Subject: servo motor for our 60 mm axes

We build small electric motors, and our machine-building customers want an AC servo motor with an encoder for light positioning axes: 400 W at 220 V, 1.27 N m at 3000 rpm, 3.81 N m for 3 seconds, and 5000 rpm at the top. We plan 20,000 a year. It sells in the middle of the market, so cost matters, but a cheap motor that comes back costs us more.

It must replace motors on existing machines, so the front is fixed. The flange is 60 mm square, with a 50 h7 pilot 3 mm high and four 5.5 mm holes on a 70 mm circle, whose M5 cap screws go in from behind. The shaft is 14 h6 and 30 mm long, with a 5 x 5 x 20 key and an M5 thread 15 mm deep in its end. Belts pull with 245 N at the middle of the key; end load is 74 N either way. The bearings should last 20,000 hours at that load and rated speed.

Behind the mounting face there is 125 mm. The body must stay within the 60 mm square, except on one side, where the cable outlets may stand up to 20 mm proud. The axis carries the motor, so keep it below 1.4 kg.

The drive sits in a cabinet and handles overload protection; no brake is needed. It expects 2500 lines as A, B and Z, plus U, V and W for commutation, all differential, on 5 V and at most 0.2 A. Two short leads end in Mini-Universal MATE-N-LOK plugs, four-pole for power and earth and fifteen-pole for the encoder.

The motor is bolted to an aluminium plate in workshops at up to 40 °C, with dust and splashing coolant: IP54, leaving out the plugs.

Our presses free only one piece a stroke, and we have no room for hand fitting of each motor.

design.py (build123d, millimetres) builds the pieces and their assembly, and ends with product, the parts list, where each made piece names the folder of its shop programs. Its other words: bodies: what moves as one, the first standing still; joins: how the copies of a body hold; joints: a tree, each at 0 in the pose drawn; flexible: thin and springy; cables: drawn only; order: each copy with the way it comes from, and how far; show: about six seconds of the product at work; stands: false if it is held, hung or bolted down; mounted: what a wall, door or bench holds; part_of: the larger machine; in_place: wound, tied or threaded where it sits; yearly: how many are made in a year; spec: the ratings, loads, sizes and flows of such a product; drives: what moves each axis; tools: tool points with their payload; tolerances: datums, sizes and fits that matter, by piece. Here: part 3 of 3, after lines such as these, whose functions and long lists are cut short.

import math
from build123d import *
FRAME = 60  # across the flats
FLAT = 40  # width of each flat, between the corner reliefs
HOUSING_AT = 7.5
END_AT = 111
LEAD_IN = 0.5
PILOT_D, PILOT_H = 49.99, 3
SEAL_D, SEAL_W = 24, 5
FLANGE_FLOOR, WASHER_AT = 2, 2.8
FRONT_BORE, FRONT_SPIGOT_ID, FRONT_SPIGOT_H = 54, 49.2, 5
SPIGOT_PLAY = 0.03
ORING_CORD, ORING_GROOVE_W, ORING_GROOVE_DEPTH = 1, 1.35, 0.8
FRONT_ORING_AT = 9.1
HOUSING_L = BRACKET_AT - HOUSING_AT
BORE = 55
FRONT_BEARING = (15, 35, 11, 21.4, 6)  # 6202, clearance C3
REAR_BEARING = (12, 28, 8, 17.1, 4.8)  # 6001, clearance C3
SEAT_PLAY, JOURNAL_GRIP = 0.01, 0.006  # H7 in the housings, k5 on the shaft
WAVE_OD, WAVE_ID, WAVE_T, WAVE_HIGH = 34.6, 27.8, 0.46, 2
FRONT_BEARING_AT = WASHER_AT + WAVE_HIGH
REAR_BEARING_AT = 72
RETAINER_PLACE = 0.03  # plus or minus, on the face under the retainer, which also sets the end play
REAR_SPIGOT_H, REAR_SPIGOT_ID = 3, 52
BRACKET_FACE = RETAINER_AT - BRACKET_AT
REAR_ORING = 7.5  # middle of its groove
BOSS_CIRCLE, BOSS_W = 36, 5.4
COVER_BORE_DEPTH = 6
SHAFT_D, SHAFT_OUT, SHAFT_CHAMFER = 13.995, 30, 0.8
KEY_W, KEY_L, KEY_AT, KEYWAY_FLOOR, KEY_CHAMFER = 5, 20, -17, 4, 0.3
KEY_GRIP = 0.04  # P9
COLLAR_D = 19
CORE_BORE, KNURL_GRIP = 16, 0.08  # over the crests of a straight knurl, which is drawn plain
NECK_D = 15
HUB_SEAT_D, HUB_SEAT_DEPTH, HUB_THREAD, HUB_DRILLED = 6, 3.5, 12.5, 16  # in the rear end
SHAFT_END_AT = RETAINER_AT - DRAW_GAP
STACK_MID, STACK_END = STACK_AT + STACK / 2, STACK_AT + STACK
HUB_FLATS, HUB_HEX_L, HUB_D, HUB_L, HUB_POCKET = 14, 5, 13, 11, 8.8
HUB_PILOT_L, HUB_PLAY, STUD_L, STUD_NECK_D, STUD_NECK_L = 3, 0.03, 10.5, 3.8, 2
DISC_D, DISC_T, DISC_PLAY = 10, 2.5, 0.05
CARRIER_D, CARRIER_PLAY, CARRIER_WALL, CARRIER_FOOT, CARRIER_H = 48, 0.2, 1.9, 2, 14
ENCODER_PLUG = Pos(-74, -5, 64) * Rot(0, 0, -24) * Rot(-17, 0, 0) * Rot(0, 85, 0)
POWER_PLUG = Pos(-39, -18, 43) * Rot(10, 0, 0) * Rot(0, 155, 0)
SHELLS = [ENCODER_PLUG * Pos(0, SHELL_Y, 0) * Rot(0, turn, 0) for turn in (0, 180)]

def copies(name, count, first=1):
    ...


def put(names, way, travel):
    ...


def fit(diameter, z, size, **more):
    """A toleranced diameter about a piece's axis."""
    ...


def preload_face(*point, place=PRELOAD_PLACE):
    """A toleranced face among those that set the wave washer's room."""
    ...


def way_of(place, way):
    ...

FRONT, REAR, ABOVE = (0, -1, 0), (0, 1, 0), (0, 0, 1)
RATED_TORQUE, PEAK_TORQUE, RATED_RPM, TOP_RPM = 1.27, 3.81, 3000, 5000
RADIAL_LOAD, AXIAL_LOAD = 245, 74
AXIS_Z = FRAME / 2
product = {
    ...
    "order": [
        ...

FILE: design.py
        {"put": ["Core sleeve-1"], "in_place": "threaded"},  # with the phase cores, which are then soldered to their terminals
        put("Power grommet-1", ABOVE, 5),
        put("Lead ferrule-1", ABOVE, 5),
        put("Earth lug-1", ABOVE, 12),
        put("Lock washer-1", ABOVE, 12),
        put("Earth screw-1", ABOVE, 15),
        put("Power outlet-1", ABOVE, 15),
        put(copies("Power outlet screw", 2), ABOVE, 20),
        put("@bracket", REAR, 25),
        put(copies("Tie screw", 4, 5), REAR, 20),
        # A guided ram holds the shaft's end against the magnets' pull, and presses the journal into the rear bearing,
        # whose inner ring stands on a tubular anvil in the retainer's bore: no force passes the balls.
        put("@rotor in flange", FRONT, 80),
        put(copies("Tie screw", 4), FRONT, 20),
        put("Encoder hub-1", REAR, 15),
        put("Encoder magnet-1", REAR, 5),
        put("Encoder carrier-1", REAR, 20),
        put(copies("Carrier screw", 3), REAR, 25),
        put("@encoder board", REAR, 8),
        put(copies("Board screw", 2), REAR, 12),
        put("Screen screw-1", REAR, 12),
        put("Board plug-1", REAR, 8),
        put("Encoder cover-1", REAR, 35),
        put(copies("Cover screw", 4), REAR, 55),
        put("Encoder gasket-1", ABOVE, 5),
        put("Encoder outlet base-1", ABOVE, 5),
        put("Encoder grommet-1", ABOVE, 10),
        put("Encoder outlet lid-1", ABOVE, 10),
        put(copies("Encoder outlet screw", 4), ABOVE, 22),
        put("Shaft seal-1", FRONT, 35),
        put("Key-1", ABOVE, 8),
        put("Rating plate-1", ABOVE, 5),
        put("Power plug-1", way_of(POWER_PLUG, FRONT), 10),
        put("Encoder plug-1", way_of(ENCODER_PLUG, FRONT), 10),
        *[put(f"Backshell half-{k + 1}", way_of(place, ABOVE), 10) for k, place in enumerate(SHELLS)],
        *[put(f"Backshell screw-{k + 1}", way_of(place, ABOVE), 10) for k, place in enumerate(SHELLS)],
    ],
    "show": [{"move": {"shaft": 90}, "seconds": 0.8}, {"move": {"shaft": -180}, "seconds": 1.2}, {"move": {"shaft": 1260}, "seconds": 2.5, "steady": True}, {"move": {"shaft": 0}, "seconds": 1.5}],
    "tolerances": {  # pilot 50 h7, shaft end 14 h6, keyway P9, bearing seats H7 and k5; the stator stays tight in the hot housing, and spigots and seats centre the rotor within 0.1
        "Front flange": {"general": "ISO 2768-mK", "datums": [[FLAT / 2, FLAT / 2, 0], [PILOT_D / 2, 0, -PILOT_H / 2]], "features": [
            fit(PILOT_D, -PILOT_H / 2, [-0.015, 0.01], ra=1.6),
            fit(FRONT_BEARING[1] + SEAT_PLAY, HOUSING_AT, [-0.01, 0.015], position=0.03, ra=0.8),
            *[fit(FRONT_BORE - SPIGOT_PLAY, FRONT_ORING_AT + side, [0, 0.02], position=0.03, ra=1.6) for side in (-1, 1)],
            fit(FRONT_BORE - 2 * ORING_GROOVE_DEPTH, FRONT_ORING_AT, "js9", ra=1.6),
            fit(SEAL_D, SEAL_W / 2 - PILOT_H, "H8", position=0.05, ra=1.6),
            preload_face(WAVE_ID / 2, 0, WASHER_AT), preload_face(FRAME / 2 - 1, 0, HOUSING_AT)]},
        "Housing": {"general": "ISO 2768-mK", "datums": [[FLAT / 4, FRAME / 2 - 1, 0], [BORE / 2, 0, STACK_MID - HOUSING_AT]], "features": [
            fit(BORE, STACK_MID - HOUSING_AT, [-0.025, 0.005], ra=1.6),
            fit(FRONT_BORE, FRONT_SPIGOT_H, "H7", position=0.02, ra=1.6),
            preload_face(FLAT / 4, FRAME / 2 - 1, HOUSING_L)]},
        "Rear bracket": {"general": "ISO 2768-mK", "datums": [[FRAME / 2 - 1, 0, 0], [(BORE - SPIGOT_PLAY) / 2, 0, -REAR_SPIGOT_H / 2]], "features": [
            fit(BORE - SPIGOT_PLAY, -REAR_SPIGOT_H / 2, [-0.02, 0], ra=1.6),
            fit(REAR_BEARING[1] + SEAT_PLAY, BRACKET_FACE - REAR_BEARING[2] / 2, [-0.01, 0.011], position=0.03, ra=0.8),
            *[fit(BORE - SPIGOT_PLAY, REAR_ORING + side, [-0.025, 0.02], ra=1.6) for side in (-1, 1)],
            fit(BORE - 2 * ORING_GROOVE_DEPTH, REAR_ORING, "js9", ra=1.6),
            fit(CARRIER_D, BRACKET_FACE + 0.4, "H9", position=0.05),
            preload_face(BOSS_CIRCLE / 2, 0, BRACKET_FACE, place=RETAINER_PLACE)]},
        "Encoder cover": {"general": "ISO 2768-mK", "datums": [[FRAME / 2 - 1, 0, 0], [BORE / 2, 0, COVER_BORE_DEPTH / 2]], "features": [fit(BORE, COVER_BORE_DEPTH / 2, "H8", ra=1.6)]},
        "Shaft": {"general": "ISO 2768-mK", "datums": [[COLLAR_D / 2 - 1, 0, FRONT_BEARING_AT + FRONT_BEARING[2]], [(FRONT_BEARING[0] + JOURNAL_GRIP) / 2, 0, FRONT_BEARING_AT + FRONT_BEARING[2] / 2]], "features": [
            fit(SHAFT_D, KEY_AT, [-0.006, 0.005], position=0.02, ra=0.8),
            *[fit(bearing[0] + JOURNAL_GRIP, z + bearing[2] / 2, [-0.005, 0.003], ra=0.4) for bearing, z in ((FRONT_BEARING, FRONT_BEARING_AT), (REAR_BEARING, REAR_BEARING_AT))],
            fit(CORE_BORE + KNURL_GRIP, STACK_MID, [-0.02, 0.02], position=0.04),
            fit(HUB_SEAT_D, SHAFT_END_AT - HUB_SEAT_DEPTH / 2, "H8", position=0.03),
            preload_face(NECK_D / 2 - LEAD_IN, 0, REAR_BEARING_AT),
            {"at": [0, KEYWAY_FLOOR + 1, KEY_AT + (KEY_L + KEY_GRIP) / 2], "size": [-0.002, 0.028]}]},  # the keyway's width
        "Encoder hub": {"general": "ISO 2768-mK", "datums": [[HUB_FLATS / 2 - 1, 0, 0], [(HUB_SEAT_D - HUB_PLAY) / 2, 0, -HUB_PILOT_L / 2]], "features": [
            fit(HUB_SEAT_D - HUB_PLAY, -HUB_PILOT_L / 2, [0, 0.02]),
            fit(DISC_D + DISC_PLAY, HUB_L - 1, "H9", position=0.05)]},
    },
    "stands": False,
    "mounted": ["Front flange-1"],
    "part_of": "machine axis",
    "spec": {
        "size": [None, END_AT + SHAFT_OUT, None], "grams": 1210, "volts": 220, "watts": 400, "ip": 54, "rpm": RATED_RPM, "ambient": 40,  # 220 V from a servo drive; IP 54 without the plugs
        "mates": [["Front flange-1", "PCD 70"], ["Shaft-1", "M5"]],
        "loads": [{"on": "Shaft-1", "newtons": RADIAL_LOAD, "way": [0, 0, -1], "at": [0, KEY_AT, AXIS_Z]}, {"on": "Shaft-1", "newtons": AXIAL_LOAD, "way": [0, 1, 0], "at": [0, -SHAFT_OUT, AXIS_Z]},
                  {"joint": "shaft", "newton_metres": PEAK_TORQUE}],
    },
}
